Visited a food packer last week. They stack small cartons on pallets by hand over two shifts and can't staff it. They want a robotic palletizing cell: a robot with a gripping head, a carton infeed, a magazine for empty pallets, pallet conveying and a store of slip sheets. Three similar plants are interested, and we expect to sell 40 cells a year. It is a premium machine: uptime counts for more than price.

**What it handles**
- Filled cartons 205 × 230 × 180 mm, 3 kg, at 20 a minute, with a slip sheet between layers.
- Block pallets 1,200 × 1,000 × 150 mm, 28 kg. They travel along their 1,000 mm side, with their three bottom boards across the travel.
- Finished loads up to 1.5 m high with the pallet, and up to 800 kg.
- At least 10 empty pallets in store.

**The robot**
- 250 kg at 3.15 m reach, head included. Other customers will bring heavier products.
- Tool flange to ISO 9409-1-160-6-M12, so that their own heads fit.

**The site**
- Cartons arrive 1,022 mm above the floor. Pallets run at 500 mm, to suit the existing lines.
- Floor space 7 × 4.5 m, without fence and cabinets. Total mass at most 4.5 t.
- Dry hall with cardboard dust, 5 to 40 °C. Supply: 400 V three-phase and air at 6 bar.
- People step onto the pallet line to clear jams: allow 1,000 N anywhere on its walkways.
- A power cut or emergency stop must not drop cartons or pallets.

**Who builds it**
A mid-sized machine builder with its own machining, sheet, tube, welding, paint and assembly shops. Its regular suppliers cover castings, forgings, gears, springs, heat treatment, plastics, printed parts, electronics and catalogue drives.

## Design

**What the brief comes to**

Twenty cartons a minute is 3 s each, or 12 s if four travel together. The far top corner of the load decides the reach. The 250 kg at full stretch decides the drives.

**Reaching the far top corner**

1. **A four-axis arm.** Cartons stay level, so swivel, two arm joints and a tool turn suffice. A gantry would put columns round the pallet line. Six axes add two driven wrist joints that this work never uses.

2. **Links of 1,280 and 1,350 mm.** The shoulder is 300 mm out from the swivel, the flange 260 mm out from the wrist. With 160° between the links, the wrist is 2,590 mm from the shoulder: 300 + 2,590 + 260 = 3,150 mm.

3. **A pedestal 850 mm high.** Four cartons in the far corner lie 2,635 mm from the swivel. For a 1.5 m load the wrist must then be 2,367 mm from the shoulder, inside the 2,590. With the base on the floor it would be 2,875 mm, out of reach.

**Holding 250 kg without a heavy elbow**

4. **The elbow's drive stays at the shoulder.** A 500 mm crank and a rod move the upper arm. Motor and reducer weigh 86 kg; at the elbow they would add 86 × 9.81 × 1.28 = 1.1 kNm to axis 2.

5. **Rods keep the flange level.** Two parallelograms in series, joined by a triangular link at the elbow, replace a wrist drive.

6. **A spring balancer on axis 2.** Arm and load ask about 8.8 kNm (estimate), against 4.8 rated. Three nested springs of 70 N/mm in all pull 6 + 0.07 × 239 = 22.7 kN with the lower arm at its 85° limit. On a 0.287 m lever that is 6.5 kNm. A gas spring would be smaller, but it loses pressure.

7. **Drives against needs**
   - Axis 1: 4.9 kNm rated, 12 peak. Arm, load and motor rotor at full reach come to an estimated 4,700 kg m², so 12 kNm gives about 2.6 rad/s² and full speed (95°/s) in about 0.65 s.
   - Axis 2: 30 N m × 189 × 0.85 = 4.8 kNm, for at most about 4.3 after the balancer.
   - Axis 3: the same 4.8 kNm, for about 4.7. This is the tightest margin.
   - Axis 4: 9 × 101 × 0.85 = 770 N m. Head and cartons, about 14 kg m², need far less; the rest is for heavier heads.
   - The cycloidal reducers' own main bearings carry axes 1 to 4. Double-row rollers carry the rods and steady the crank in the lower arm, taper rollers the elbow.

8. **Cored ductile iron castings.** Walls are 11 mm in the lower arm and 9 mm in the upper. Forty sets a year pay for patterns, not for dies. Welded boxes would need many seams and stress relief before boring. Sand casting asks for about 2° of draft and 3 to 4 mm of stock on machined faces; small holes screw the castings to the machine table.

**Four cartons in one grip**

9. **Fingers and cups together.** Two jaws carry four fingers each. At 175 N a finger and friction of 0.3, eight hold 420 N against 118 N of cartons. Soft carton walls can give way under the fingers, so two cups also hold each top.

10. **Jaws on racks.** Each drive gives 9 × 2 × 0.9 / 0.015 = 1,080 N, against at most 4 × 215 = 860 N from its fingers. The outer fingers' spread drives give 540 N each and only shift fingers between carton sizes.

11. **Slip sheets.** Four cylinders with cups and 300 mm of stroke reach 135 mm below the fingers, so the jaws stay clear of the stack.

12. **Nothing may drop.** Jaw drives have brakes, valves and ejectors stay as set, and a 10 l receiver feeds them after the supply is vented. But the ejectors go on emptying it, and the fingers' return springs then let the cartons fall. That misses the brief. Before release the finger cylinders must be changed to open by air and close by spring, with force enough for a stop in full swing. At 95°/s and 2,635 mm out, such a stop loads the cartons with 7.2 m/s² outward, 6.9 along the swing and gravity, at least 14 in all: 12 × 14 / (8 × 0.3) = 70 N a finger. With a twofold reserve that is 140 N at the grip, and more as the spring is drawn back; on the rod side of two 16 mm pistons, air at 5 bar gives only 151 N. Larger pistons, the spring and the room for both still have to be worked out: the finger racks' screws leave 8 mm behind the bodies. The model still has the old cylinders, which close by air and open by spring.

**Bringing cartons and pallets**

13. **Infeed in two zones.** The first parts the rows and holds the next one back; the second runs two rows of two against a stop. The stop backs off on a rack, and holds with 45 / 0.042 = 1,070 N, more than the 1,000 N that the belt can push at its drive's peak.

14. **Three chain strands, not rollers.** The bottom boards lie across the travel, parallel to any rollers, and could dip between them. Strands 570 mm apart carry every board. A gearmotor pulls 130 / 0.046 = 2.8 kN; 800 kg at friction 0.25 needs 2.0 kN.

15. **The magazine lifts from the second pallet.** Its sides open, rise, close and lift the stack, leaving the lowest pallet on the chains. The pawls must stop between 114 and 167 mm of lift and hold there. An air cylinder is poor at that; a ball screw jack with brake and encoder does it. It gives 10 kN for 6.5 kN of steelwork and twelve pallets. The pallets put 12 × 28 × 9.81 × 0.731 / (2 × 0.16) = 7.5 kN on each rail carriage, rated 90 kN static.

16. **Decks between the strands.** These are 4 mm aluminium tread plate on 12 × 50 mm bearers, light enough to lift off.

**Making it, at 40 cells a year**

- Sand cast and machined: base, turning frame, stop ring, arms, crank, drive rod, elbow link, wrist housing, gearbox covers, rod eyes.
- Cut, rolled and welded, then faced and drilled: pedestal. Its top is cut 45 mm thick and milled to 40.
- Sawn sections, welded and coated: conveyor frames, infeed legs, magazine frame.
- Laser cut, folded where needed: guides, lift arms, side plates, panels, guards.
- Milled aluminium: head plates, beams and hangers.
- Turned: pins, studs, sleeves, the balancer's round parts. Coiled: its springs.
- Bought: motors, reducers, bearings, rails, jack, gearmotors, chains, cylinders, valves, sensors.

**Cables and hoses**

They rise through a 110 mm tube in the swivel. A sideways bow gives axis 2 its slack, a loop over the elbow the next joint. A loose spiral of over two turns in a tray lets the tool turn ±300°.

**Order of assembly**

1. Weld the pedestal, machine its top, paint it and press in its pins.
2. Weld and coat the conveyor frames, then add shafts, chains and decks. Set up magazine, infeed and sheet store.
3. Join frame, swivel reducer, base and cable tube; bolt them down with eight M24.
4. Set lower arm and crank between the cheeks; fit reducers, covers and motors.
5. Hang the upper arm, pin the drive rod, then add wrist, levelling rods and balancer. Jacking screws hold the balancer's length until it is on its pins.
6. Draw in the harness and fill with oil.
7. Build the head on a bench. Its flange bolts go in from the side.

For service, oil plugs sit on the covers, decks unscrew from below, and the infeed's near side plate comes off to free the rollers.

**Check against the brief**

- Reach 3.15 m: met.
- 250 kg: to be tested. Axis 3 holds about 4.7 of 4.8 kNm at rest, by estimated masses, so this stays open. Its torque over the whole cycle must be worked out from weighed parts before release; if that passes the rating, axis 3 needs a larger motor, and the three axes no longer share one size.
- 20 cartons a minute: to be tested. The cartons' swing is at most 51°; each slip sheet costs a further trip with 87° of swing. Each grip is a block of 410 × 460 mm, and a layer holds four of them, so four grips and a sheet share 16 × 3 = 48 s: 9.6 s a trip.
- 1.5 m load: met, 2,367 of 2,590 mm.
- 800 kg pallet: pull met by calculation; friction to be tested.
- Ten pallets: met, twelve. They reach 500 + 12 × 150 = 2,300 mm, the guides 2,565.
- Pallet and carton sizes, 500 and 1,022 mm levels: met. The magazine's guides stand 1,010 mm apart for 1,000, and the lane is 420 wide for 2 × 205; the chains run at 500, the rollers' tops at 998 + 24 = 1,022.
- Slip sheets: designed in; picking them singly is to be tested.
- Tool flange: pitch circle, threads and register met; the 10 mm dowel hole is to be checked against the standard, and changed in flange and neck if that asks for another size.
- 6 bar: met for pressure, as the cylinders' rated forces need only 5. 400 V: not shown; the drives' supply and connected load have to be worked out.
- 7 × 4.5 m: met, about 6.0 × 4.0 m.
- 4.5 t: estimated 3.9 t with a pallet and cartons; to be weighed.
- 5 to 40 °C and cardboard dust: to be tested, but the longest chain guides need longer slots first. From 20 °C they grow up to 1,470 × 0.0002 × 20 = 5.9 mm (polyethylene), and the slots allow 6, which leaves nothing for the chain's friction heat.
- 1,000 N on the decks: not shown yet. The bearers' alloy must be chosen to bear the stress below where welding softens it. The plate's bending over the 452 mm between them is to be worked out, then tested, above all at its open edges, where the stacking decks part for the stops. At a deck's end a bearer alone sees 408 N m / 5,000 mm³ = 82 MPa. Beside its screw hole, with the welded plate helping, it stays under 100.
- Nothing dropped without power: designed in for pallets; to be tested. Not met for cartons until the fingers close by spring; then to be tested without vacuum.
- Two shifts and uptime: not shown; the lives of springs, reducers and bearings are to be calculated, then tested.
- Cost: not costed.

Other trade-offs: the slender lower arm gives about 1.2 mm under 1.6 kN sideways at the tool (estimate, to be tested). Many pins and seats are close fits that need careful gauging.

design.py (build123d, millimetres) builds the pieces and their assembly, and ends with product, the parts list, where each made piece names the folder of its shop programs. Part 1 of 8:

FILE: design.py
"""Palletizing cell: a four-axis arm of 3.15 m reach on a pedestal, its gripping head, three chain conveyors
a pallet magazine, a case infeed and a slip-sheet store."""
import math
from bisect import bisect
from collections import defaultdict, namedtuple
from contextlib import contextmanager, nullcontext
from functools import cache
from itertools import accumulate

from build123d import *


def polar(radius, angle):
    return (radius * math.cos(math.radians(angle)), radius * math.sin(math.radians(angle)))


def circle_of(radius, count, first=0):
    return [polar(radius, first + k * 360 / count) for k in range(count)]


def corners(x, y):
    return [(x, y), (-x, y), (-x, -y), (x, -y)]


def shifted(points, x, y):
    return [(px + x, py + y) for px, py in points]


# ---------------------------------------------------------------- sizes: standards and fits
PITCH = {3: 0.5, 4: 0.7, 5: 0.8, 6: 1, 8: 1.25, 10: 1.5, 12: 1.75, 16: 2, 20: 2.5, 24: 3}  # ISO 261 coarse
TAP_DRILL = {3: 2.5, 4: 3.3, 5: 4.2, 6: 5, 8: 6.8, 10: 8.5, 12: 10.2, 16: 14, 20: 17.5, 24: 21}
CLEAR = {3: 3.4, 4: 4.5, 5: 5.5, 6: 6.6, 8: 9, 10: 11, 12: 13.5, 16: 17.5, 20: 22, 24: 26}  # ISO 273 medium
FINE = {10: 1, 20: 1.5}  # ISO 261 fine, for the screw plugs to DIN 906 and DIN 908
LIGHT, SNUG, PRESS, FIRM, TIGHT, SLIP = 0.01, 0.02, 0.04, 0.06, 0.08, 0.06  # on the shaft's diameter: k5 to 18 mm, k6, r6, t6 at 50 mm, s6 from 55 mm, and f7
STOCK, DRAFT = 4, 2  # machining stock and draft of the sand castings
WHITE, GREY, GREEN, SILVER = "#f2f2f0 paint", "#5e5e5a paint", "#22c022 paint", "aluminium"

# ---------------------------------------------------------------- sizes: the arm
# The links lie in the arm's plane: X along the link, Y up or back, Z along the pivots toward the far side.
ROBOT_Y, PEDESTAL_H = 1700, 850
SWIVEL, LEAN, DROOP = 138, 42.5, 33
SHOULDER = (300, 814.5)
LOWER_L, UPPER_L, CRANK_L = 1280, 1350, 500
TOOL_X, TOOL_Y = 260, -247  # the flange from the wrist pivot
LEVEL_REAR, LEVEL_FRONT = polar(400, 160), polar(450, 40)  # short sides of the two levelling parallelograms
LEVEL_Z, LINK_Z, BALANCER_Z = 187, 235, -345
BALANCER_FOOT = (55, 282)  # from the shoulder
ELBOW = polar(LOWER_L, 90 - LEAN)  # from the shoulder
BALANCER_L = math.dist(ELBOW, BALANCER_FOOT)
BALANCER_MIN = LOWER_L - math.hypot(*BALANCER_FOOT)
BALANCER_OUT = BALANCER_L - BALANCER_MIN

# Bearings: bore, outside, width. Sealed double-row rollers NNF 5006, 5010 and 5014, taper rollers 32014
SMALL_BEARING, LARGE_BEARING, CRANK_BEARING, TAPER_BEARING = (30, 55, 34), (50, 80, 40), (70, 110, 54), (70, 110, 25)
SEAL_W, PIN_D, STUD_D, STUD_COLLAR, STUD_ROOT = 7, 60, 38, 11, 36

# Cycloidal reducers, from the output face along Z
Reducer = namedtuple("Reducer", "length carrier pins case flange case_z flange_z hollow cranks sun bolts bolt pin_count")
SWIVEL_RV = Reducer(155, 195, 215, 240, 280, (10, 179), (100, 130), 65, 135, 75, circle_of(260, 12, 15), 16, 45)
ARM_RV = Reducer(110, 140, 150, 164, 185, (15, 102), (80, 102), 30, 80, 16, circle_of(175, 12, 15), 12, 47)
WRIST_RV = Reducer(60, 68, 76, 85, 106, (7, 56), (26, 44), 15, 42, 12, circle_of(97, 8, 22.5), 8, 40)
SWIVEL_OUT_BOLTS = [polar(160, 60 + 120 * k + a) for k in range(3) for a in (-30, 0, 30)]
ARM_OUT_BOLTS = [polar(108, 60 + 120 * k + a) for k in range(3) for a in (-15, 0, 15)]
WRIST_OUT_BOLTS = circle_of(36, 6, 30)
# Each large output is located and clocked by a dowel and a diamond pin, the wrist's by its register and one dowel. Their screws are of class 12.9: by friction alone they hold 18 kNm on axes 2 and 3, and 2.2 kNm on axis 4
SWIVEL_DOWELS, ARM_DOWELS, WRIST_DOWELS = circle_of(160, 3)[1:], circle_of(108, 3)[1:], circle_of(56, 2, 90)
SMALL_DOWEL, DOWEL, LARGE_DOWEL = (6, 20), (10, 24), (16, 40)  # ISO 2338
CENTRE_GEAR_R, PINION_R = 186, 36
SWIVEL_RATIO, ARM_RATIO, WRIST_RATIO = [1 + rv.pin_count * (rv.cranks - rv.sun) / rv.sun for rv in (SWIVEL_RV, ARM_RV, WRIST_RV)]  # 37, 189 and 101; the swivel's spur stage makes 191

# Servomotors, from the flange face along Z; spigots and bolt circles to IEC 60072, FF215 and FF130; way is the bore that the pinion passes
Motor = namedtuple("Motor", "flange body cap length spigot way bolts bolt shaft nose centre")
BIG_MOTOR = Motor(196, 172, 190, 270, 180, 110, circle_of(107.5, 4, 45), 12, 32, 45, (6, 16))
SMALL_MOTOR = Motor(120, 104, 110, 175, 110, 80, circle_of(65, 4, 45), 8, 16, 29, (5, 12))
CAP_LID, CAP_SCREWS = 8, circle_of(86, 4, 45)  # the lid of a large motor's cap, and its screws' heads
GEAR_WEB, SPIGOT_SEAT = 4, 5  # the closed end of a pinion, screwed to the shaft's centre hole (DIN 332), and the depth of a spigot's recess

# Base, Z up, the hood toward -Y
BASE_H, BASE_DECK, FOOT_H = 225, 185, 95
FOOT_OUTLINE = [(400, -240, 40), (400, 215, 60), (200, 405, 60), (-200, 405, 60), (-400, 215, 60), (-400, -240, 40), (-250, -400, 40), (250, -400, 40)]
BASE_BOLTS = [(s * x, y) for s in (1, -1) for x, y in ((355, -160), (355, 160), (265, 275), (130, 358))]
BASE_DOWELS = [(-360, 0), (360, 0)]  # they locate it on the pedestal
HOOD_W, HOOD_Y, HOOD_Z, HOOD_WALL = 388, (-735, -225), (20, 215), 14
PANEL_Y, PANEL_SIZE, PANEL_Z = -645, (704, 166), 110
PANEL_SEAM = -72  # between the user's plate and the arm's own
PANEL_SCREWS = [(x, z) for x in (-340, PANEL_SEAM - 12, PANEL_SEAM + 12, 340) for z in (-73, 73)]
PANEL_PLUGS, PANEL_ROUND = [(-225, 10), (110, 10)], (185, -35)
PANEL_AIR, PANEL_BUTTONS = [(-130, 35), (-100, 0), (-130, -35)], [(205 + 32 * k, 35) for k in range(4)]
TUBE_D, TUBE_TOP, TUBE_COLLAR = 110, 475, (146, 5)
DRAIN_X, DRAIN_Z, DRAIN_MOUTH = 160, 205, 199  # axis 1 drains down through its carrier and out through the neck
# The block on the skirt tips a rocker on the base against one of its heels, which ends axis 1 at 182 degrees either way
ROCKER_Y, ROCKER_Z, ROCKER_T, ROCKER_TILT, ROCKER_PIN, ROCKER_HOLE = 326, 135, 25, 14, 26, 26.5
ROCKER_SEAT, ROCKER_PLAY = 42, 0.5  # its pin's length in the base, and its play under the pin's head, where the neck is rounded
STOP_BLOCK_R, STOP_BLOCK_T, STOP_BLOCK_FOOT = 348, 40, 100

# Turning frame, from axis 1 at the base's underside
SKIRT_Y, SKIRT_R, SKIRT_LOBES = (282, 400), 298, 24
DECK_Y, DECK_LOW, GEAR_ROOM_Y, MOTOR_1_Y = (400, 466), 438, 436, 462
MOTOR_1 = polar(CENTRE_GEAR_R + PINION_R, 120)  # on the plane DECK below
CHEEK_IN, CHEEK_OUT, COVER_Z, OUTPUT_Z = 250, 300, 305, 195
CHEEK_RING = (SHOULDER[0] + 12, SHOULDER[1], 272)
CHEEK_FRONT = [(-238, DECK_Y[0] - STOCK + 12, 12), (380, DECK_Y[0] - STOCK + 35, 35), CHEEK_RING]
CHEEK_REAR = [(42, 635, 18), (4, DECK_Y[1] + 20, -20), (-238, DECK_Y[1] - 12, 12)]
BALANCER_LUG = (SHOULDER[0] + BALANCER_FOOT[0], SHOULDER[1] + BALANCER_FOOT[1])
LEVEL_LUG = (SHOULDER[0] + LEVEL_REAR[0], SHOULDER[1] + LEVEL_REAR[1])
LUG_Z = SMALL_BEARING[2] / 2 + STUD_COLLAR  # from a rod's plane to the face that carries its stud
BUMPER_LEDGE = 605  # the lower arm meets its bumpers just past its range, before the levelling rod comes to the reducer
FRONT_WALL = [(392, 440), (412, 440), (499, BUMPER_LEDGE), (445, BUMPER_LEDGE), (445, BUMPER_LEDGE - 20), (465, BUMPER_LEDGE - 26)]
FRAME_BUMPER = [(470, s * 90) for s in (1, -1)]
BOARD_AT, BOARD_POCKET, BOARD_DEPTH, BOARD_WAY = (316, 536), (104, 58), 34, 32
BOARD_SIZE, BOARD_HOLES, BOARD_LID = (92, 48), corners(41, 19), (130, 76)
BOARD_LID_SCREWS, BOARD_PLUGS = corners(59, 28), [*corners(7.6, 6), (0, 0)]  # four resolvers, and the supply with the link
BUFFER_AT, BUFFER_SIZE = (285, 452), (144, 56)
FORK_HOLES = [(100, 432), (-165, 432)]  # for the lifting tackle
COVER_R, COVER_RIM, COVER_DOME, COVER_PAD, COVER_ROOM = 220, 14, 31, 64, 18
COVER_BOLTS, COVER_NOTCHES, COVER_RING = circle_of(208, 16, 11.25), circle_of(214, 16, 11.25), (390, 4)  # each counterbore runs out through the rim
COVER_LIP, COVER_PILOT = (382, 16), 8  # the lip's H7 bore takes the reducer's flange, and so centres the motor on it; the bore runs on past the screw heads
OIL_PLUGS = [polar(163, a) for a in (-85, 90, 150)]
SWIVEL_PLUG, WRIST_PLUG_AT = (-150, 0), (74, 0)  # where axes 1 and 4 are filled
PLUG_SPOT, PLUG_SUNK = 40, 1.5  # the spot face under a plug's seal
# Zero: at 0 degrees an 8 mm pin passes through a reamed hole in each of an axis's two links, and a forked gauge into those of axis 4
ZERO_D, SWIVEL_ZERO, LOWER_ZERO, CRANK_ZERO = 8, (375, 80), (200, -150), (250, 0)
# O-rings: bore and cord, each squeezed by a fifth
MOTOR_RINGS, CASE_RINGS = {BIG_MOTOR.spigot: (184, 3), SMALL_MOTOR.spigot: (112, 2)}, {"Swivel": (474, 4), "Arm": (322, 4), "Wrist": (165, 3)}
OUTPUT_RINGS, TUBE_RING, DRAIN_RING, CASE_RING_Z = [(188, 3), (242, 3)], (134, 3), (12, 2), {"Swivel": 150, "Arm": 68, "Wrist": 50}

# Lower arm: x, front, back, half width, fullness
LOWER_ROWS = [(x, y0, y1, -w, w, n, 0) for x, y0, y1, w, n in (
    (-180, -186, 176, 162, 7), (60, -198, 160, 162, 7), (200, -200, 88, 158, 6), (330, -193, 38, 150, 5), (500, -182, 28, 142, 5),
    (800, -150, 28, 138, 5), (1000, -124, 46, 152, 6), (1150, -102, 80, 165, 8), (1374, -94, 94, 166, 8))]
LOWER_WALL, HUB_R, HUB_IN, EAR_IN, EAR_OUT, FORK_X = 11, 150, -100, 112, 170, 1100
# The root is a closed box: a bulkhead wraps the crank's hub, and the near wall thickens into the hub's flange
# The room there: x, front, back, near and far face, fullness
ROOT_ROWS = [(*row, 0) for row in ((60, -176, 8, -96, 142, 6), (200, -178, 8, -96, 140, 6), (330, -176, 12, -112, 136, 5))]
CRANK_ROOM, CRANK_THROAT, BULKHEAD, HUB_WELL = 158, (243, -52, 78), 18, (75, 124, 36)  # the crank sweeps 145 round the axis; the well's two radii and its depth
HARNESS_WAY = ((-146, -66), 42)  # through the bulkhead: its span in Y, and half its width
# At full reach with the rated load and axis 1's rated torque the root sees 110 MPa, and 185 MPa in an emergency stop
ROOT_BOSS, ROOT_BOSS_FACE = (335, 34), 156  # a rib across the back, tapped on the near side for a lifting eye
JOURNAL_Z, JOURNAL_SCREWS = HUB_IN - 8, circle_of(29, 3)  # the shoulder of the crank's journal, and the screws of its washer
OUTPUT_RECESS = 2 * ARM_RV.carrier + 0.5  # in the lower arm's hub, clear of the reducer's output, which the dowel and the diamond pin locate
CRANK_BUFFER, CRANK_BUFFER_Z = (430, 66), 48  # on the lower arm's back: the crank meets them before the arms fold together
# Harness clamps, each screwed to a pad on the arm's wall: place, heading, and the pad's inner and outer face
HARNESS_SCREWS = [(0, -18), (0, 18)]
LOWER_CLAMPS, UPPER_CLAMP = [((380, -79), 0, 130, 156), ((980, -41), 0, 130, 156)], ((355, 182), -12, -54, -76)
# Upper arm: x, underside, top, half width, fullness
UPPER_ROWS = [(x, y0, y1, -w, w, n, 0) for x, y0, y1, w, n in (
    (-350, 50, 140, 62, 5), (-295, 42, 200, 66, 5), (-222, 34, 274, 70, 5), (-150, 32, 312, 70, 5), (-55, 32, 320, 70, 5), (187, 50, 296, 70, 5),
    (396, 72, 264, 70, 5), (560, 52, 236, 70, 5), (760, 16, 197, 70, 5), (1097, -30, 125, 71, 5), (1250, -52, 90, 73, 6), (1412, -60, 63, 74, 7))]
UPPER_PANEL = [(-CRANK_L, 0, 65), (-370, -105, -100), (-170, -90, -100), (0, 0, 85), (180, -70, -105), (262, 90, 24), (-310, 110, 58)]
UPPER_SLOTS = [((180, 200), (12, 217), 37), ((608, 162), (447, 176), 32)]
UPPER_WALL, UPPER_HUB, NOSE_Z = 9, 107, 80
UPPER_BOSSES = [(-122, 120), (-320, 128)]
NIPPLE_ANGLE, NIPPLE_R = -60, UPPER_PANEL[3][2]  # it greases the elbow's bearings
BOX_AT, BOX_TILT, BOX_SIZE, BOX_SEAT = (948, 80), -12, (300, 195, 110), 78
BOX_PLATE, BOX_FEET = (545, 100), corners(245, 26)
BOX_SCREWS = corners(120, 30)
FORK_IN, FORK_OUT, FORK_FACE, CRANK_SIDE = 35, 85, 88, 62  # crank and tail, round the drive rod's eyes
ROD_EYE_R, ROD_EYE_W = 64, LARGE_BEARING[2] / 2 + SEAL_W
EYE_R, EYE_W, EYE_SHANK, EYE_SOCKET, LEVEL_TUBE = 45, 23, 110, 25, (36, 4)
# Wrist, from its pivot
WRIST_IN, WRIST_OUT, WRIST_FACE, WRIST_DECK = 85, 135, 138, (-165, -125)
WRIST_RV_Y, WRIST_BORE, WRIST_MOTOR_Y = -215, 180, -113
WRIST_FLOOR, WRIST_RIM = [(52, -86, 10), (152, -157, 12), (152, -128, 10)], (100, -104)  # the bowl: its floor between the cheeks, and the inner radius and top of its rim
HORN_RIB, HORN_BOSS = ((178, 88), (288, 258), 11), (236, 80)
WRIST_PLATE_HOLES = [(322, 120), (322, 190)]
WRIST_PLUG, WRIST_AIR = (405, 180), [(405, 95), (405, 52)]
PLUG_HOLE, PLUG_SCREWS = (44, 60), [(0, 42), (0, -42)]
FLANGE_D, FLANGE_BOLTS, FLANGE_DOWEL = 200, circle_of(80, 6), polar(80, 30)  # ISO 9409-1-160-6-M12
FLANGE_DOWEL_ZONE = 0.03  # position of the register and of the dowel's hole, in flange and head
FLANGE_SLOT_AT, FLANGE_SLOT = WRIST_DOWELS[0], (DOWEL[0] + 0.05, 1, 13)  # for the reducer's dowel: width, radial room each way, and depth
# Holes by which the castings are screwed to the machine's table
CLAMP_D = 8
CLAMP_HOLES = {"base": corners(345, 60), "ring": circle_of(SKIRT_R + 1, 8), "cheeks": [(45, 590), (45, 480), (402, 500), (420, 1045), (190, 490)],
               "deck": [(x, s * y) for x, y in ((355, 40), (355, 120), (355, 200), (280, 220), (-238, 232)) for s in (1, -1)],
               "crank": [(175, -5), (165, 110), (400, 25)], "lower arm": [(168, 50), (205, -90)], "rod": [(150, 0), (LOWER_L - 150, 0)],
               "upper arm": [(800, 100), (1060, 55), (-220, 50)], "link": [(262, 245), (-277, 120)], "wrist": [(150, 30), (230, 130), (280, 0)], "pedestal": circle_of(280, 4, 45)}
CLAMP_SINK = (14, 6)  # in the pedestal's top, for their heads to lie under the face that is milled
REST_AT, REST_Y = (BALANCER_LUG[0], 285), BALANCER_LUG[1] + 36  # the flat that the frame stands on while its underside is milled
# Balancer, from the elbow toward its foot
BARREL_D, BARREL_BORE, BARREL_X, BARREL_END, SPIGOT = 212, 187.5, (80, 710), 18, 8
BARREL_SCREWS = circle_of(100, 8, 22.5)
PISTON_X, PISTON_T, ROD_D, ROD_END = 92, 20, 70, 735
PISTON_STEP, PISTON_BAND, BUSH_FLANGE = 6, (176, 14), (102, 30)
BAND_GRIP = 0.15  # the piston's band is shrunk on
JACK_HOLES = [(55, 45), (-55, -45)]  # two long M12 screws in place of their plugs hold the piston out while the balancer is put on or taken off
ROD_END_L, ROD_END_MOUTH = BALANCER_MIN - ROD_END, 62  # from the foot
PACK_L = BARREL_X[1] - SPIGOT - PISTON_X - PISTON_T - BALANCER_OUT
# Three nested springs: the barrel guides the outer one and the rod the core
Coil = namedtuple("Coil", "outside wire coils free fitted")
OUTER_SPRING, INNER_SPRING = Coil(184, 20, 12, 690, PACK_L), Coil(138, 16, 15.5, 665, PACK_L - PISTON_STEP)
CORE_SPRING = Coil(100, 12, 19.5, 615, PACK_L - PISTON_STEP - BUSH_FLANGE[1])
# 70 N/mm in all: 6 kN at the shortest and 22.8 kN at full reach, which is 6.5 kNm on axis 2 against 8.8 kNm of arm and load
# At full reach the wires see 640, 680 and 740 MPa; between the infeed and the pallet's far side that swings by 230 to 300 MPa

# ---------------------------------------------------------------- sizes: the head, from the flange's face
NECK_D, NECK_FLANGE, NECK_Z, NECK_SCREWS, NECK_DOWELS = 110, -42, -140, circle_of(42, 6, 30), circle_of(42, 2)
TRAY_D, TRAY_H, TRAY_T, TRAY_SCREWS = 600, 72, 3, circle_of(80, 2, 90)
TOP_SIZE, TOP_T, WEB_T, WEB_TOP, WEB_FOOT = (300, 240), 15, 15, (-80, 80), (-140, 140)
HEAD_SIZE, HEAD_Z, HEAD_T = (610, 892), -385, 15
CROSS_Z, CROSS_SCREWS = (-368, -157), (-350, -175)  # two cross webs close the webs to a box
POWER_Z, POWER_SCREWS, POWER_PORTS = -235, [(-130, 0), (130, 0)], [28 * k - 98 for k in range(8)]  # the drives' distributor, on the far cross web
PICKER_Z, PICKER_T, PICKERS, POSTS = -467, 12, corners(250, 418), corners(190, 422)
JAW_Y, JAW_TRAVEL, JAW_RAIL_X = 305, 130, 262
BEAM_SIZE, BEAM_Z = (600, 60, 16), -492
FINGER_X, FINGER_SIZE, FINGER_TRAVEL = (67, 202), (75, 182, 8), 45
HANGER_BLOCK, HANGER_T, HANGER_SCREWS, BEAM_SCREWS = (76, 20), 8, (-16, 16), (-12, 12)
HANGER_DOWELS, BEAM_DOWELS = (-30, 30), (-24, 24)  # they take the jaw's twist
CUP_X, CUP_Y, CUP_BAR_T, CUP_STEM, CUP_SCREWS = (60, 180), 85, 6, 51, [(x, 22) for x in (-110, 0, 110)]  # a cup behind each finger holds the cartons by their tops too, two to a carton
FINGER_RAIL_Y, SLIDE_T = 8, 8
CLAMP_SIZE, CLAMP_Z, CLAMP_STROKE = (64, 44, 32), -514, 10
CLAMP_SCREWS, FINGER_SCREWS = [(-27, 0), (27, 0)], [(-20, 0), (20, 0)]
SPREAD_PINION_Z, PULLEY_SCREW_Z = -19, 10  # where their set screws bear
SPREAD_MODULE, JAW_MODULE, SPREAD_HUB = 1, 1.5, 24  # 30 and 20 teeth
SPREAD_AT, SPREAD_PINION, SPREAD_RACK = (135, -60), 15, (-125, 5, 12)  # from the jaw's beam
DRIVE_SCREWS, STAND_SCREWS = [(-20, 0), (20, 0)], [(-22, 50), (22, 50)]
GEAR_X, GEAR_T, GEAR_Y, GEAR_TOP, GEAR_FEET = 226, 20, (-120, 160), -210, (-90, 130)
BIG_PULLEY, SMALL_PULLEY, IDLER = (-25, -277, 40), (62, -248, 20), (48, -296.5, 12)  # y, z, radius
JAW_PINION, JAW_RACK, RACK_SCREWS = 15, (330, 15), [(0, -12), (0, 12)]
# The pinion runs between two bearings 3001, one in the gear plate and one in a dowelled bracket: 2.3 kN on either at the peak force, against 4 kN static
PINION_Z, PINION_BORE, PULLEY_BEARING, PULLEY_SEAT = (-24, -8), 16, (12, 28, 12), 16
BRACKET_Z, BRACKET_SIZE, BRACKET_FOOT = (-42, -26), (70, -22, 50), 24  # its leg; its width, bottom and top from the shaft; where its foot begins
BRACKET_SCREWS, BRACKET_DOWELS = [(y, 37) for y in (-11, 11)], [(y, 37) for y in (-26, 26)]
POST_AT, POST_SIZE, POST_SCREWS = (210, -3), (20, 50), [(0, -15), (0, 15)]  # its foot stays shut up to 280 N m, and the jaw's rated force puts 200 N m on it
BANK_Z, BANK_SCREWS, BANK_UNITS, BANK_OUT = -172, [(-62, 0), (62, 0)], (-36, 0, 36), 72  # over each belt guard: the regulators of that side's fingers, pickers and ejectors
WINDOW_SCREWS = shifted(corners(88, 52), 10, -272)
VALVES, VALVE_ROWS, VALVE_SOCKET, UNIT_SCREWS = [12 * k - 78 for k in range(14)], (-81, -95), (98, -42, 24), [(-100, 0), (100, 0)]
Rail = namedtuple("Rail", "width height car_w car_h car_l travel holes m car_holes car_m cars", defaults=[(0,)])  # cars: the places of its carriages
# Profile rails to ISO 12090. Two carriages a rail take a jaw's pitch and yaw as forces: 1.9 kN each at its rated force and 4.3 kN at its peak, against 17 kN static
JAW_RAIL = Rail(15, 15, 34, 24, 61, JAW_TRAVEL, [(60 * k, 0) for k in range(-2, 3)], 5, corners(13, 13), 4, (-55, 55))
FINGER_RAIL = Rail(24, 8, 40, 14, 46, 2 * FINGER_TRAVEL, [(x, 0) for x in (-66, -22, 22, 66)], 4, corners(7.5, 14), 3)
SIDE_RAIL = Rail(23, 22, 48, 36, 84, 105, [(x, 0) for x in (-60, 0, 60)], 6, corners(17.5, 17.5), 6)
LIFT_RAIL = Rail(34, 29, 70, 48, 138, 250, [(80 * k, 0) for k in range(-3, 4)], 8, corners(36, 25), 8, (-80, 80))  # twelve pallets put 8 kN on each carriage, against 90 kN static
Ram = namedtuple("Ram", "side length bore rod stroke out reach thread", defaults=[10])
PICKER_RAM, STOP_RAM, PUSH_RAM = Ram(27, 350, 25, 12, 300, 0, 48), Ram(54, 150, 40, 16, 105, 0, 15, 15), Ram(54, 130, 40, 16, 50, 50, 35, 15)
# The magazine's lift is a ball screw jack: 3.7 N m x 6 x 0.85 on a lead of 10 gives 10 kN at 78 mm/s, against 6.5 kN of carriage and twelve pallets
LIFT_RAM, JACK_BOX, JACK_MOTOR = Ram(136, 330, 50, 32, 250, 10, 75), (120, 150, 90), (140, 45, 370)  # its gearbox; its motor's diameter, offset and reach
RAM_SCREWS, LIFT_RAM_SCREWS, LOCK_NUT = [(-19, -19), (19, 19)], corners(55, 55), 5
SWITCH_SIZE = (6, 6, 28)  # magnetic switches lie over the piston at both ends of each stop, side and pusher, and at the top of each picker
GUIDE_D, BUSHING_L, BUSHING_T, BUSHING_SCREWS = 16, 70, 6, corners(15.5, 11)  # flanged ball bushings LMH 16 L on ground shafts

# ---------------------------------------------------------------- sizes: the cell
DRUM_D, DRUM_T, FLOOR_T, CAP_T, CAP_HOLE = 900, 10, 25, 40, 480
EARTH_AT = (200, -520)  # on the floor plate
GUSSET, GUSSET_T = (590, 780), 20  # height and reach
AIR_PADS = {"Air receiver": (-68, 130), "Dump valve": (-54, 660), "Air unit": (-33, 730), "Field block": (-82, 700)}  # bearing and height on the drum
PAD_SCREWS = [(0, -45), (0, 45)]
AIR_MODULES, AIR_AXIS, MODULE = (10, 85, 160), 62, 68  # the air unit lies on its side: shut-off valve with its silencer, filter regulator, and a branch with the gauge
# What each unit comes with, and the diameter and pitch by which it is screwed in: ISO 228 G1/2 and G1/8, and two metric fine threads
AIR_PARTS = {"Dump valve": [("Silencer", Pos(0, -180, 44) * Rot(90, 0, 0)), ("Pressure gauge", Pos(78, -37, 62))],
             "Air unit": [("Filter bowl", Pos(-MODULE / 2, AIR_MODULES[1], AIR_AXIS) * Rot(0, -90, 0)), ("Regulator knob", Pos(MODULE / 2, AIR_MODULES[1], AIR_AXIS) * Rot(0, 90, 0)),
                          ("Silencer", Pos(-MODULE / 2, AIR_MODULES[0], AIR_AXIS) * Rot(0, -90, 0)), ("Pressure gauge", Pos(0, AIR_MODULES[2], AIR_AXIS + MODULE / 2))]}
AIR_THREAD, AIR_THREAD_L = {"Silencer": (20.955, 1.814), "Pressure gauge": (9.728, 0.907), "Filter bowl": (42, 1.5), "Regulator knob": (36, 1.5)}, 9

STRANDS, CHAIN_Z, CHAIN_SIZE, CHAIN_PITCH = (-570, 0, 570), 500, (33, 14), 15.875  # ISO 606 10B-2
CHAIN_ROWS, CHAIN_LANE, CHAIN_ROLLER, TOOTH_W = (-8.3, 8.3), 9.65, 10, 9  # its two rows of rollers, in which the sprockets' teeth run
BEAM_W, BEAM_H, BEAM_TOP, BEAM_WALL = 60, 100, 472, 4
# Each wear strip is fixed at its upstream end, and slides under three shoulder screws DIN 923 in slots: 6 mm either way, which is 30 K
GUIDE_SCREW, GUIDE_SLIDE, SHOULDER_SCREW, SHOULDER_HEAD = 150, 6, (7, 8, 7), (11, 2.7)  # the shoulder's diameter and length, and the thread's length
BEAM_L = {"Short": 1650, "Middle": 1490, "Long": 1770}
Section = namedtuple("Section", "name kind end legs drive deck")
SECTIONS = [Section("outfeed", "Short", 1635, (235, 1317), 800, 1585), Section("stacking", "Long", -277, (-1852, -525), -1150, -130), Section("magazine", "Long", -2330, (-3790, -2560), -3203, -2110)]
DECK_L, DECK_W, DECK_Z, DECK_T = {"Short": 1710, "Long": 1975}, 468, 474, 4
DECK_SKIRT, DECK_SCREW_Y, BEARER_T = 50, 226, 12  # each deck stands on the ties by two bearers: 1000 N anywhere gives under 100 MPa
DECK_LIP, DECK_GAP = 22, 36  # the stacking place's decks are parted where the stops rise
TREAD_PITCH, TREAD = 36, (30, 10, 1.2)  # the rolled pattern of EN 1386 plate: each grain's length, width and height
TIE_TOP = DECK_Z - DECK_SKIRT
WHEEL_R, WHEEL_OUT, SHAFT_D, SHAFT_Z, SHAFT_HALF, TENSION_X = 39, 60, 35, 280, 650, 140
WHEEL_Z = CHAIN_Z - CHAIN_SIZE[1] - WHEEL_R
TENSION_Z = WHEEL_Z - 2 * WHEEL_R - CHAIN_SIZE[1]
END_BOLTS, ROLLER_AT, END_T = [(-15, 455), (-48, 420)], (114, 484), 5
DRIVE_T, UNIT_BOLTS, WASHER_T = 6, corners(46, 46), 2.5  # flange unit UCF 207
LEG_SIZE, LEG_Z, FOOT_T = (100, 60), 92, 10
TIE_SIZE = (60, 40)
TENSION_BAR, TENSION_OFFSET, JACK_L = 255, 22.5, 180  # a bolt through it pushes each tensioner the 55 mm to its slots' end; both take up 88 mm of chain
# Each stop's blade slides in two guides, which take the pallet's push. Its cylinder stands rod down under the deck, beside it, and draws it up by a cranked foot
STOP_AT, STOP_NOSE, STOP_GUIDES, STOP_BLADE, STOP_CHEEK = [(-825, -460), (-825, 460)], 320, (392, 460), (20, 44, 592), 8  # the blade: thickness, width and its top
STOP_CRANK, STOP_FOOT = 145, 22  # from the blade to its cylinder, and the depth of its foot
STOP_SHELF = (35, STRANDS[2] - BEAM_W / 2 - STOP_AT[1][1])  # half its width, and its reach to the beam
PALLET_X, PALLET_SIZE, CARTON_SIZE = -1335, (1000, 1200, 150), (205, 230, 180)
CARTONS = [(x, y) for x in (-1685, -1478, -1147, -940) for y in (-480, -248)]
PUSHER_X, PUSHER_ARMS, PUSHER_Z, PUSHER_Y = -1310, (-1500, -830), (340, 420, 535), (-900, -700)
PUSHER_PORTS, PUSHER_PADS = [(0, -812), (0, -735), (55, -772)], (172, -800, 446)  # two hoses and the switches' lead pass the bracket
PUSHER_GUIDES, PUSHER_SHAFT = [(-110, 0), (110, 0)], 180
PUSHER_TUBE, FENCE_L = (60, 80, 4), 1250
ARM_FLANGE, ARM_FLANGE_T, ARM_PAD_T, ARM_BOLTS = 104, 10, 12, shifted(corners(41, 32), 0, BEAM_TOP - BEAM_H / 2)
# Stalks on the line: x, side, height and what each carries, a diffuse eye at the pallet itself.
# The pair at the stop and the far eye in the magazine look at the middle of a pallet's block; the magazine's near eye sees a pallet that lies too far back.
STOP_EYE = -912
STOP_REFLECTOR = (STOP_EYE, PUSHER_Y[0], PUSHER_Z[1] - 22, -1)
EYES = [(1465, -1, 440, "Reflector"), (25, -1, 385, "Reflector"), (-2440, -1, 435, "Photo eye"), (-2567, -1, 435, "Reflector"), (-4020, -1, 390, "Diffuse eye"),
        (1465, 1, 450, "Photo eye"), (25, 1, 385, "Photo eye"), (STOP_EYE, 1, 450, "Photo eye"), (-2440, 1, 435, "Reflector"), (-2567, 1, 435, "Photo eye"), (-3944, 1, 385, "Diffuse eye")]
Stalk = namedtuple("Stalk", "piece length out low")  # out: its clamp, from its foot; low: how far the mast reaches below it
LONG_STALK, SHORT_STALK = Stalk("Sensor stalk", 165, 135, 60), Stalk("Short stalk", 50, 30, 15)
STALK_PAD, STALK_FOOT, STALK_SCREWS, MAST_L, MAST_OFF = 10, 4, [(-20, 0), (20, 0)], 200, 22

MAGAZINE_X, MAGAZINE_HALF, GUIDE_BACK, GUIDE_Z, GUIDE_SHEET = -3480, 505, 610, (745, 2565), 5
GUIDE_BOLTS = [(x, z) for x in (400, 470) for z in (820, 1080)]
GUIDE_SIDE, GUIDE_REAR, GUIDE_WING, GUIDE_MOUTH = 220, 160, (110, 25), (100, 30)  # its walls; the length and angle of its lead-in wing, and of the flaps of its mouth
LIFT_ARM_Y, LIFT_ARM_Z, LIFT_RIBS, LIFT_FLARE = (-570, 800), (595, 735), (-260, 130, 520), 35
LIFT_NOSE, NOSE_FOLD, NOSE_FACET, SOLE_W = (110, 30), 45, (20, 95), 55  # the nose's length and angle; the fold that closes it against the flare, and that facet's far corner
PAWL_SIZE, PAWL_TILT, PAWL_BOLTS = (70, 70, 8), 25, [(38, -20), (38, 20)]  # width, length and thickness; its bolts, out from the web's inner face
PAWL_LAND = 25  # level, in from that face
YOKE, YOKE_Z, COLUMN_H, LIFT_T, PAWL_Y = 120, (615, 1000), 1220, 20, 360
# Each side, with its guide, arm and pawls, slides out on the yokes to clear the pallets
SIDE_CAR_X, SIDE_RAM_AT, SIDE_LUG = 300, (270, YOKE_Z[0] + YOKE + 80), (30, 25)
YOKE_Y = GUIDE_BACK + GUIDE_SHEET + LIFT_T + SIDE_RAIL.car_h + YOKE / 2
COLUMN_Y = YOKE_Y + YOKE / 2 + LIFT_T + LIFT_RAIL.car_h
OUTRIGGERS, OUTRIGGER_Y, OUTRIGGER_Z = (-2730, -3610), (-430, 990), (40, 180)
OUTRIGGER_PAD, PAD_Y, PAD_STUD = (100, 200), (-320, 450), (15, 215)  # a stud in each pad holds the tube down: 3 kN at the guides' top pulls 5 kN on each
PAD_ANCHORS = [(0, -70), (0, 70)]  # for countersunk M12 floor anchors
BED_Z = OUTRIGGER_Z[1] + LIFT_T

INFEED_X, INFEED_Y, INFEED_Z, INFEED_T = (-2450, -1090), (1130, 1680), (755, 1010), 5
INFEED_LEG, INFEED_TIES, STUB_Z = (60, 60), (500, 700), 670
INFEED_LEGS, ROLLER_X, ROLLER_Z = (-2410, -1910, -1130), [-2410 + 56 * k for k in range(21)], 998
INFEED_HOLE, INFEED_BOLTS, RAIL_BRACKETS, GANTRY_X = (-2030, 860, 88), (775, 860), (-2300, -1775, -1305), -1196  # the third bracket is on the far side only
LANE, RAIL_Z, RAIL_T = (1150, 1570), (1055, 1135), 20  # two cartons abreast, with 10 to spare
# Each rail hangs on rods that slide in the clamps of curved brackets, and so is set to the cartons' width. On the far side two rods lie above the rail, and reach it by holders.
RAIL_ROD, ROD_LOW, ROD_HIGH, BRACKET_REACH, BRACKET_T = (12, 210), sum(RAIL_Z) / 2, 1155, 90, 20
KNOB_OUT, KNOB_UP = 53, 18  # a knob's M8 stud bears on the rod: its place out from the side plate, and the bracket's head above the rod
BASKET, BASKET_X, BASKET_WIRE = (200, 50), (-2440, -1105), 5  # the cable tray under the rollers: width and height
SQUARING_HIGH, SQUARING_LOW = [(x, sum(RAIL_Z) / 2) for x in (-1700, -1510, -1340)], [(x, 1001) for x in (-1710, -1542, -1262)]
GANTRY_Z, GEARMOTOR_X, GEARMOTOR_Y, GEARMOTOR_H = 1030, GANTRY_X + 42, (75, 165), 72
# Two zones, each with its belt. The feed's rollers and the next nine run at half speed, so that the rows part, and stop when the eye has counted two rows past.
# The next row then waits 100 mm behind the open fingers
BELT_Z, BELT_R, BELT_W, BELT_IN = GANTRY_Z - GEARMOTOR_H, 14, 30, 10
METER_AT, TAIL_X = (-2230, 750), (ROLLER_X[8], ROLLER_X[9])
METER_RAIL_SCREWS, BELT_RAIL_SCREWS = [(-2380, BELT_Z), (-2110, BELT_Z)], [(-1640, BELT_Z), (-1400, BELT_Z)]
CASE_EYES, CASE_EYE_Z = [(-1936, -1, "Reflector"), (-1936, 1, "Photo eye"), (-1700, 1, "Diffuse eye")], 955  # the count, and the second row in its place
# The stop spans the lane and squares both columns; it backs off to leave the front fingers room, and is set along the lane for other cartons
STOP_FACE, STOP_T, STOP_AXIS, STOP_SHAFTS, STOP_SHAFT = -1305, 10, 1160, (1200, 1590), 350
STOP_PINION, STOP_MODULE, STOP_RACK, STOP_RACK_Y = 42, 2, (20, 380), sum(INFEED_Y) / 2 + GEARMOTOR_Y[0] + 58
WHEEL_HUB, STOP_PINION_W = (36, 14), 20  # each gearmotor's wheel slides onto its shaft, and a set screw in its hub bears on the key
STOP_HUB_Z, BELT_HUB_Z = STOP_PINION_W + WHEEL_HUB[1] / 2, -WHEEL_HUB[1] / 2  # the middle of the hub: outside the pinion, inside the pulley
GANTRY_BEAM, GANTRY_TOP = (-1230, -1218), 1190
UPSTREAM_X, CABINET_AT = (-3050, -2460), (-2900, 982)
POST_BLOCKS = (690, 950)  # field distributors on the service post, for the eyes and for the cylinders' switches
# Comb and gantry are screwed on, so that the near side plate comes off and frees the rollers
COMB_Z, COMB_SCREWS, GANTRY_SCREWS = 905, [(y, 850) for y in (-12, 12)], [(GANTRY_X + x, 975) for x in (-25, 80)]
# The first zone's belt runs on under the feed's rollers and comes back over a snub pulley; the rails begin there, with a lead-in
FEED_X, FEED_BRACKET, RAIL_LEAD = [ROLLER_X[0] - 75 * k for k in range(1, 9)], -2720, 60
SNUB_AT, FEED_RAIL_SCREWS = (-2360, 910), [(-2910, BELT_Z), (-2550, BELT_Z)]
STORE_AT, STORE_SIZE, STORE_Z, STORE_POST = (-1105, 2465), (PALLET_SIZE[1] - 10, PALLET_SIZE[0] - 10), 190, 860
POST_SECTION, POST_FLAP = (110, 50, 3), (90, 25)  # the store's channels, and the length and lean of their tops


# ---------------------------------------------------------------- lofted bodies
def section(x, y0, y1, z0, z1, n, mid, slope, side):
    """The outline across X at x: y0 to y1 wide at height mid, z0 to z1 high. n: 2 an ellipse, 3 full, 6 nearly square; (above, below) if they differ. Both halves lean in from mid by slope, the draft."""
    y, half, edges = (y0 + y1) / 2, (y1 - y0) / 2, []
    for high, power in zip((z1 - mid, z0 - mid), n if isinstance(n, tuple) else (n, n)):
        if abs(high) < 1e-6:
            edges.append(Edge.make_line((x, y1, mid), (x, y0, mid)))
            continue
        lean = min(slope * abs(high), 0.6 * half)
        turns = [k * math.pi / 400 for k in range(401)]
        rise = [abs(math.sin(t)) ** (2 / power) if 0 < k < 400 else 0 for k, t in enumerate(turns)]
        fine = [Vector(x, y + (half - lean * r) * math.copysign(abs(math.cos(t)) ** (2 / power), math.cos(t)), mid + high * r) for t, r in zip(turns, rise)]
        run = [0, *accumulate((b - a).length for a, b in zip(fine, fine[1:]))]
        spots = [(bisect(run, s := run[-1] * k / 12) - 1, s) for k in range(1, 12)]
        points = [fine[0], *(fine[i] + (fine[i + 1] - fine[i]) * ((s - run[i]) / (run[i + 1] - run[i])) for i, s in spots), fine[-1]]
        ways = [Vector(0, -lean, way * high).normalized() * (run[-1] / 12) for way in (1, -1)]
        edges.append(Edge.make_spline(points, ways, parameters=list(range(13)), scale=False))
    return Wire([edges[side < 0], Edge.make_line((x, y0, mid), (x, y1, mid))] if side else edges)


def rounded(s, depth, how):
    """Rows that close the end s over depth: a "dome", a barrel about "y" or "z" (which narrows at its tip, for draft), or "flat" with an edge of that radius."""
    x, y0, y1, z0, z1, n, mid = s
    y, out = (y0 + y1) / 2, []
    for f in (0.12, 0.2, 0.3, 0.4, 0.5, 0.6, 0.7, 0.8, 0.87, 0.93, 0.97, 0.99, 1):
        fy, fz = {"dome": (f, f), "y": (1, f), "z": (f, 1 - (1 - f) ** 4 * 1.3), "flat": (1, 1)}[how]
        edge = abs(depth) * (1 - f) * (how == "flat")
        out.append((x + depth * (1 - math.sqrt(1 - f * f)), y + (y0 - y) * fy + edge, y + (y1 - y) * fy - edge, mid + (z0 - mid) * fz + edge, mid + (z1 - mid) * fz - edge, n, mid))
    return out


def even(rows):
    """Rows at even steps, on curves that pass through the given ones and never overshoot them: a loft through uneven sections bulges."""
    flat = [(*r[:5], *(r[5] if isinstance(r[5], tuple) else (r[5], r[5])), r[6]) for r in rows]
    steps = [math.hypot(b[0] - a[0], max(abs(v - u) for u, v in zip(a[1:5], b[1:5]))) for a, b in zip(flat, flat[1:])]
    rates = [[(v - u) / h for u, v in zip(a, b)] for a, b, h in zip(flat, flat[1:], steps)]
    slopes = [rates[0], *([2 * p * q / (p + q) if p * q > 0 else 0 for p, q in zip(a, b)] for a, b in zip(rates, rates[1:])), rates[-1]]
    out, count = [], min(max(round(sum(steps) / 15), 20), 48)
    for i in range(count):
        s, k = i * sum(steps) / (count - 1), 0
        while k < len(steps) - 1 and s > steps[k]:
            s, k = s - steps[k], k + 1
        t, h = s / steps[k], steps[k]
        r = [(1 + 2 * t) * (1 - t) ** 2 * a + t * (1 - t) ** 2 * h * p + t * t * (3 - 2 * t) * b + t * t * (t - 1) * h * q for a, b, p, q in zip(flat[k], flat[k + 1], slopes[k], slopes[k + 1])]
        out.append((*r[:5], (r[5], r[6]), r[7]))
    return out


def laid(rows, wall, start, end, past):
    rows = [(*r[:5], r[5] if len(r) > 5 else 2.5, r[6] if len(r) > 6 else (r[3] + r[4]) / 2) for r in rows]
    if wall:
        slope = lambda k, i: (rows[min(k + 1, len(rows) - 1)][i] - rows[max(k - 1, 0)][i]) / (rows[min(k + 1, len(rows) - 1)][0] - rows[max(k - 1, 0)][0])
        rows = [(r[0], *(r[i] + wall * math.hypot(1, slope(k, i)) * (1 if i % 2 else -1) for i in range(1, 5)), *r[5:]) for k, r in enumerate(rows)]
    for way, how in ((1, start), (-1, end)):
        first, rest = (rows[0], rows[1:]) if way > 0 else (rows[-1], rows[-2::-1])
        first = (first[0] + way * (wall if how else -past * bool(wall)), *first[1:])
        rows = ((rounded(first, way * max(how[0] - wall, 1), how[1]) if how else [first]) + rest)[::way]
    return even(rows)

def body(rows, wall=0.0, start=None, end=None, side=0, past=1.0, draft=1.5, at=Plane.XY):
    """A smooth solid along X through rows (x, y0, y1, z0, z1, n, mid); n and mid may be left off; mid = z0 (a flat bottom) is for solid bodies with square or dome ends only.
    start, end: (depth, "dome", "y", "z" or "flat") closes that end inside the first or last x, round or with an edge radius, and the next row lies further in than depth; None cuts it square and leaves it open.
    With wall: the room inside, which runs past an open end. side: 1 or -1 gives only what lies above or below mid; a room then reaches 1 past it, so that a half shell is the one less the other. at: where X, Y and Z lie."""
    rows = [(*r[:6], r[6] - side * bool(wall)) for r in laid(rows, wall, start, end, past)]
    near = [(rows[max(k - 1, 0)], rows[min(k + 1, len(rows) - 1)]) for k in range(len(rows))]
    steep = [min(math.hypot(1, max(abs(b[1] - a[1]), abs(b[2] - a[2])) / (b[0] - a[0])), 4) for a, b in near]
    return Solid.make_loft([at * section(*r, math.tan(math.radians(draft)) * s, side) for r, s in zip(rows, steep)])


def room(rows, wall):
    """The cored room inside such a body, in flat facets"""
    def facets(x, y0, y1, z0, z1, n, mid):
        full = [[math.copysign(abs(c) ** (2 / n[0]), c) for c in p] for p in circle_of(1, 24, 7.5)]
        half = lambda v: (y1 - y0) / 2 - math.tan(math.radians(1.5)) * abs(v) * (z1 - mid)
        return Wire.make_polygon([(x, (y0 + y1) / 2 + u * half(v), mid + v * (z1 - mid)) for u, v in full])

    rows = laid(rows, wall, None, None, 1)
    return Solid.make_loft([facets(*r) for r in rows[:-1:4] + rows[-1:]], ruled=True)


# ---------------------------------------------------------------- sketches and features
ADD, CUT, KEEP = Mode.ADD, Mode.SUBTRACT, Mode.INTERSECT
ORIGIN = [(0, 0)]
DECK = Plane((0, 0, 0), x_dir=(1, 0, 0), z_dir=(0, 1, 0))  # square to Y
FRONT = Plane.XZ  # square to -Y
END = Plane.YZ  # square to X


def wrap(*circles):
    """A face whose outline runs anticlockwise from circle to circle (x, y, r); a negative r is a hollow."""
    spans = []
    for (ax, ay, ar), (bx, by, br) in zip(circles, circles[1:] + circles[:1]):
        heading = math.atan2(by - ay, bx - ax) + math.asin((ar - br) / math.hypot(bx - ax, by - ay))
        out = Vector(math.sin(heading), -math.cos(heading))
        spans.append((Vector(ax, ay) + out * ar, Vector(bx, by) + out * br))
    edges = []
    for (a, b), (c, _) in zip(spans, spans[1:] + spans[:1]):
        edges.append(Edge.make_line(a, b))
        if (c - b).length > 1e-6:
            edges.append(Edge.make_tangent_arc(b, b - a, c))
    return Face(Wire(edges))


def outline(*points):
    """A face through corners (x, y), or (x, y, r) where the corner is rounded."""
    if sum(a[0] * b[1] - b[0] * a[1] for a, b in zip(points, points[1:] + points[:1])) < 0:
        points = points[::-1]
    circles = []
    for before, here, after in zip(points[-1:] + points[:-1], points, points[1:] + points[:1]):
        corner, radius = Vector(*here[:2]), here[2] if len(here) > 2 else 0
        back, on = (Vector(*before[:2]) - corner).normalized(), (Vector(*after[:2]) - corner).normalized()
        centre = corner + (back + on) * (radius / abs(on.cross(back).Z)) if radius else corner
        circles.append((centre.X, centre.Y, math.copysign(radius, on.cross(back).Z)))
    return wrap(*circles)


def oblong(x0, x1, y0, y1, r=0):
    return outline((x0, y0, r), (x1, y0, r), (x1, y1, r), (x0, y1, r))


def panel(size, r=0, at=(0, 0)):
    return oblong(at[0] - size[0] / 2, at[0] + size[0] / 2, at[1] - size[1] / 2, at[1] + size[1] / 2, r)


def slot(a, b, r):
    return wrap((*a, r), (*b, r))


def disc(r, at=(0, 0)):
    return Face(Wire.make_circle(r, Plane((*at, 0))))


def pad(face, z0, z1, draft=0, edge=0, mode=ADD, on=Plane.XY):
    """Extrudes a sketch from z0 to z1; it narrows by the draft, and its far edge is rounded, or chamfered by a negative size."""
    with BuildPart() as feature:
        extrude(face, abs(z1 - z0), dir=(0, 0, 1), taper=draft)
        if edge:
            (fillet if edge > 0 else chamfer)(feature.faces().sort_by(Axis.Z)[-1].outer_wire().edges(), abs(edge))
    add(on.location * Pos(0, 0, z0) * (feature.part if z1 > z0 else feature.part.mirror(Plane.XY)), mode=mode)


def twin(face, half, edge=0, mode=ADD, draft=DRAFT):
    """A sketch drawn out to both sides of the parting at z = 0."""
    with BuildPart() as feature:
        pad(face, 0, half, draft, edge)
        pad(face, 0, -half, draft, edge)
    add(feature.part, mode=mode)


def cast_hole(d, z0, z1, at=ORIGIN):
    """It widens with the draft from z0, the side of the parting."""
    turned((0, z0), (d / 2, z0), (d / 2 + abs(z1 - z0) * math.tan(math.radians(DRAFT)), z1), (0, z1), at=at, mode=CUT)


def block(x0, x1, y0, y1, z0, z1, mode=ADD):
    with Locations(((x0 + x1) / 2, (y0 + y1) / 2, (z0 + z1) / 2)):
        Box(abs(x1 - x0), abs(y1 - y0), abs(z1 - z0), mode=mode)


def boss(d, z0, z1, at=ORIGIN, on=Plane.XY, mode=ADD):
    with Locations(*[on.location * Pos(x, y, (z0 + z1) / 2) for x, y in at]):
        Cylinder(d / 2, abs(z1 - z0), mode=mode)


def bore(d, z0, z1, at=ORIGIN, on=Plane.XY):
    boss(d, z0, z1, at, on, CUT)


def turned(*profile, at=ORIGIN, on=Plane.XY, mode=ADD):
    """Revolves a profile of (r, z) about Z."""
    with BuildPart() as feature:
        revolve(Plane.XZ * outline(*profile), Axis.Z)
    with Locations(*[on.location * Pos(x, y) for x, y in at]):
        add(feature.part, mode=mode)


def tapped(m, z, depth, at=ORIGIN, on=Plane.XY):
    """Blind tapped holes from the face at z; the depth's sign is their way. The drill goes three pitches further."""
    pilot, end = TAP_DRILL[m] / 2, z + depth + math.copysign(3 * PITCH[m], depth)
    turned((0, z), (m / 2, z), (m / 2, z + depth), (pilot, z + depth), (pilot, end), (0, end), at=at, on=on, mode=CUT)


def plug_port(m, z, thread, depth, at=ORIGIN, on=Plane.XY):
    """The fine thread of a screw plug from the face at z, and its drilled way; the lengths' sign is their way."""
    bore(m, z, z + thread, at, on)
    bore(m - FINE[m], z, z + depth, at, on)


def dowel_holes(size, z, way, at, on=Plane.XY):
    """Reamed from the face at z, for half of each dowel."""
    bore(size[0], z, z + way * (size[1] / 2 + 1), at, on)


def countersunk(m, z, depth, at=ORIGIN, on=Plane.XY):
    """Holes for ISO 10642 screws from the face at z; the depth's sign is their way."""
    head, hole = 1.12 * m, CLEAR[m] / 2
    turned((0, z), (head, z), (hole, z + math.copysign(head - hole, depth)), (hole, z + depth), (0, z + depth), at=at, on=on, mode=CUT)


def seat(d, z, depth, at=ORIGIN, on=Plane.XY, lead=0.8):
    """A bored seat from the face at z, with its lead-in; the depth's sign is its way."""
    way = math.copysign(1, depth)
    turned((0, z), (d / 2 + lead, z), (d / 2, z + way * lead), (d / 2, z + depth), (0, z + depth), at=at, on=on, mode=CUT)


def shaft(z, *steps, lead=0.8):
    """A stepped shaft from z through (diameter, end) steps, with a lead-in on every outer corner."""
    profile, radii = [(0, z)], [0, *[d / 2 for d, _ in steps], 0]
    for k, (d, end) in enumerate(steps):
        r = d / 2
        profile += [(r - lead, z), (r, z + lead)] if lead and radii[k] < r - lead else [(r, z)]
        profile += [(r, end - lead), (r - lead, end)] if lead and radii[k + 2] < r - lead else [(r, end)]
        z = end
    turned(*profile, (0, z))


def ring(outer, inner, z0, z1):
    with BuildPart() as part:
        boss(outer, z0, z1)
        bore(inner, z0, z1)
    return part.part


def plate(face, t, holes=(), cuts=()):
    """A flat piece from z = 0 to t, with holes (diameter, places) and cut-outs."""
    with BuildPart() as part:
        pad(face, 0, t)
        for d, places in holes:
            bore(d, 0, t, places)
        for cut in cuts:
            pad(cut, 0, t, mode=CUT)
    return part.part


def box_tube(w, h, wall, length):
    """Hollow section to EN 10219, w along X and h along Y, from z = 0."""
    with BuildPart() as part:
        pad(panel((w, h), 2 * wall), 0, length)
        pad(panel((w - 2 * wall, h - 2 * wall), wall), 0, length, mode=CUT)
    return part.part


# ---------------------------------------------------------------- standard parts
def make_screw(standard, m, length):
    with BuildPart() as part:
        boss(m, -length, 0)
        key = {3: 2.5, 4: 3, 5: 4, 6: 5, 8: 6, 10: 8, 12: 10, 16: 14, 20: 17, 24: 19}[m]
        across = {3: 5.5, 4: 7, 5: 8.5, 6: 10, 8: 13, 10: 16, 12: 18, 16: 24, 20: 30, 24: 36}[m]
        if standard == "ISO4017":
            pad(hexagon(across), 0, {6: 4, 8: 5.3, 10: 6.4, 12: 7.5, 16: 10, 20: 12.5, 24: 15}[m])
        elif standard == "ISO10642":
            turned((0, 0), (1.12 * m, 0), (m / 2, -0.62 * m), (0, -0.62 * m))
            pad(hexagon(0.65 * m), 0, -0.44 * m, mode=CUT)
        else:
            boss(across, 0, m)
            pad(hexagon(key), 0.45 * m, m, mode=CUT)
    return part.part


def hexagon(across):
    return outline(*circle_of(across / math.sqrt(3), 6))


def gear_outline(r, module, first):
    """Involute teeth of 20 degrees on the pitch radius r, with a tenth of a module of backlash; first is the bearing of one tooth."""
    count, base, root, tip = round(2 * r / module), r * math.cos(math.radians(20)), r - 1.25 * module, r + module
    roll = lambda at: math.sqrt((at / base) ** 2 - 1) - math.acos(base / at)
    half = lambda at: math.degrees((math.pi / 2 - 0.1) / count + roll(r) - roll(max(at, base)))
    radii, edges = (max(base, root + 0.2), r, tip), []
    for middle in (first + k * 360 / count for k in range(count)):
        rising, falling = ([polar(at, middle + s * half(at)) for at in (root, *radii)[::-s]] for s in (-1, 1))
        edges += [Edge.make_line(*rising[:2]), Edge.make_three_point_arc(*rising[1:]), Edge.make_line(rising[-1], falling[0]), Edge.make_three_point_arc(*falling[:3]),
                  Edge.make_line(*falling[2:]), Edge.make_line(falling[-1], polar(root, middle + 360 / count - half(root)))]
    return Face(Wire(edges))


def rack_gaps(module, gap_at, start, end):
    """What the cutter takes from a rack along X whose pitch line is y = 0 and whose teeth point to -Y; one gap lies at gap_at."""
    pitch, lean = math.pi * module, math.tan(math.radians(20))
    gaps = [gap_at + k * pitch for k in range(math.ceil((start - gap_at) / pitch), math.floor((end - gap_at) / pitch) + 1)]
    flanks = [(x + s * (pitch / 4 - y * lean), y) for x in gaps for s, y in ((-1, -1.1 * module), (-1, 1.25 * module), (1, 1.25 * module), (1, -1.1 * module))]
    return outline(*flanks, (flanks[-1][0], -3 * module), (flanks[0][0], -3 * module))


def o_ring(size):
    """Its cord is drawn eight-sided"""
    inner, cord = size
    with BuildPart() as part:
        turned(*shifted(circle_of(cord / 2 / math.cos(math.pi / 8), 8, 22.5), (inner + cord) / 2, 0))
    return part.part


def face_groove(size, z=0, at=ORIGIN):
    """For an O-ring in a face that looks toward -Z."""
    inner, cord = size
    r0, r1 = inner / 2 - cord / 6, inner / 2 + 7 * cord / 6
    turned((r0, z), (r1, z), (r1, z + 0.8 * cord), (r0, z + 0.8 * cord), at=at, mode=CUT)


def make_nut(m):
    across, height = {3: (5.5, 2.4), 6: (10, 5.2), 8: (13, 6.8), 10: (16, 8.4), 12: (18, 10.8), 16: (24, 14.8), 20: (30, 18)}[m]
    return plate(hexagon(across), height, [(m, ORIGIN)])


def dowel(size):
    with BuildPart() as part:
        shaft(0, size, lead=0.1 * size[0])
    return part.part


def set_screw(m, length):
    with BuildPart() as part:
        shaft(-length, (m, 0), lead=0.5)
        pad(hexagon(m / 2), -0.6 * m, 0, mode=CUT)
    return part.part


def inner_race(size, rows):
    """The inner ring of a roller bearing with its rows of rollers, about its middle plane."""
    d, outer, width = size
    depth = (outer - d) / 2
    with BuildPart() as part:
        boss(d + 0.6 * depth, -width / 2, width / 2)
        for k in range(rows):
            boss(d + 1.4 * depth, width * ((k + 0.14) / rows - 0.5), width * ((k + 0.86) / rows - 0.5))
        bore(d, -width / 2, width / 2)
    return part.part


def outer_race(size, rows):
    d, outer, width = size
    depth = (outer - d) / 2
    with BuildPart() as part:
        boss(outer, -width / 2, width / 2)
        bore(d + 1.25 * depth, -width / 2, width / 2)
        for k in range(rows):
            bore(d + 1.4 * depth + 0.06, width * ((k + 0.14) / rows - 0.5) - 0.03, width * ((k + 0.86) / rows - 0.5) + 0.03)
    return part.part


def lip_seal(d, outer, width):
    """A radial shaft seal to DIN 3760, from z = 0."""
    with BuildPart() as part:
        lip = d / 2 + 0.05
        turned((outer / 2, 0), (outer / 2, width), (outer / 2 - 2, width), (outer / 2 - 2, 2), (lip + 3.5, 2), (lip + 2.5, width - 1), (lip, width - 1), (lip + 1.5, 0))
    return part.part


def female(m, z0, z1, places, pitches=PITCH):
    """The tapped holes of a bought part."""
    return [{"male": False, "d": m, "pitch": pitches[m], "from": [x, y, z0], "to": [x, y, z1]} for x, y in places]


def sideways(m, x0, x1, z):
    """The tapped hole for the set screw of a bought wheel."""
    return [{"male": False, "d": m, "pitch": PITCH[m], "from": [x0, 0, z], "to": [x1, 0, z]}]


def male(d, pitch, z0, z1):
    return [{"male": True, "d": d, "pitch": pitch, "from": [0, 0, z0], "to": [0, 0, z1]}]


# ---------------------------------------------------------------- arm: castings
@cache
def base_skin():
    with BuildPart() as part:
        pad(outline(*FOOT_OUTLINE), -STOCK, FOOT_H, DRAFT, 10)
        turned((0, 60), (300, 60), (298, FOOT_H - 2), (252, FOOT_H + 14, 30), (234, 150, 30), (203, 186, 20), (197, BASE_H + STOCK), (0, BASE_H + STOCK))
        pad(oblong(-HOOD_W, HOOD_W, *HOOD_Y, 30), -STOCK, HOOD_Z[1], DRAFT, 20)
        pad(oblong(-40, 40, 240, ROCKER_Y, 12), FOOT_H - 4, ROCKER_Z + 32, DRAFT, 8)
    return part.part


@cache
def base_core():
    """The room under the foot, neck and hood, and the hood's sloping mouth."""
    inner, top = HOOD_W - HOOD_WALL - 8, HOOD_Z[1] - HOOD_WALL
    with BuildPart() as part:
        pad(outline(*[(0.95 * x, 0.95 * y, r) for x, y, r in FOOT_OUTLINE]), -STOCK, FOOT_H - 16, DRAFT)
        for at in BASE_BOLTS + BASE_DOWELS:
            pad(wrap((*at, 25), (1.2 * at[0], 1.2 * at[1], 25)), FOOT_H - 10, -STOCK - 2, DRAFT, mode=CUT)
        turned((0, 50), (235, 50), (226, FOOT_H + 5), (207, 141), (182, 172), (180, BASE_DECK - 5), (177, BASE_DECK - 2), (0, BASE_DECK - 2))
        boss(TUBE_D - 12, BASE_DECK - 10, BASE_H + 40)
        with BuildPart(mode=Mode.PRIVATE) as relief:
            pad(oblong(-430, 430, -800, 430), -STOCK, 2, DRAFT)
            bore(60, -STOCK, 2, BASE_BOLTS + BASE_DOWELS)
        add(relief.part)
        pad(oblong(-inner, inner, PANEL_Y + 18, -410, 12), -STOCK, top, 1, -5)
        pad(oblong(-inner, inner, -430, -255, 12), -STOCK, top, 1, -5)
        pad(oblong(-110, 110, -450, -120, 20), -STOCK, 150, DRAFT, -12)
        pad(outline((-inner, 0), (inner, 0), (inner - 3, top, 8), (3 - inner, top, 8)), -PANEL_Y - 8, 760, on=FRONT)
        pad(panel((PANEL_SIZE[0] + 4, PANEL_SIZE[1] + 4), 8, (0, PANEL_Z)), -PANEL_Y - 8, -PANEL_Y, on=FRONT, mode=CUT)
        pad(panel((PANEL_SIZE[0] - 50, PANEL_SIZE[1] - 44), 15, (0, PANEL_Z)), -PANEL_Y - 30, 30 - PANEL_Y, on=FRONT)
        pad(outline((-810, -STOCK), (-412, -STOCK), (-412, HOOD_Z[0]), (-668, HOOD_Z[0]), (-728, HOOD_Z[1] + 10), (-805, HOOD_Z[1] + 10)), -HOOD_W - 50, HOOD_W + 50, on=END)
    return part.part
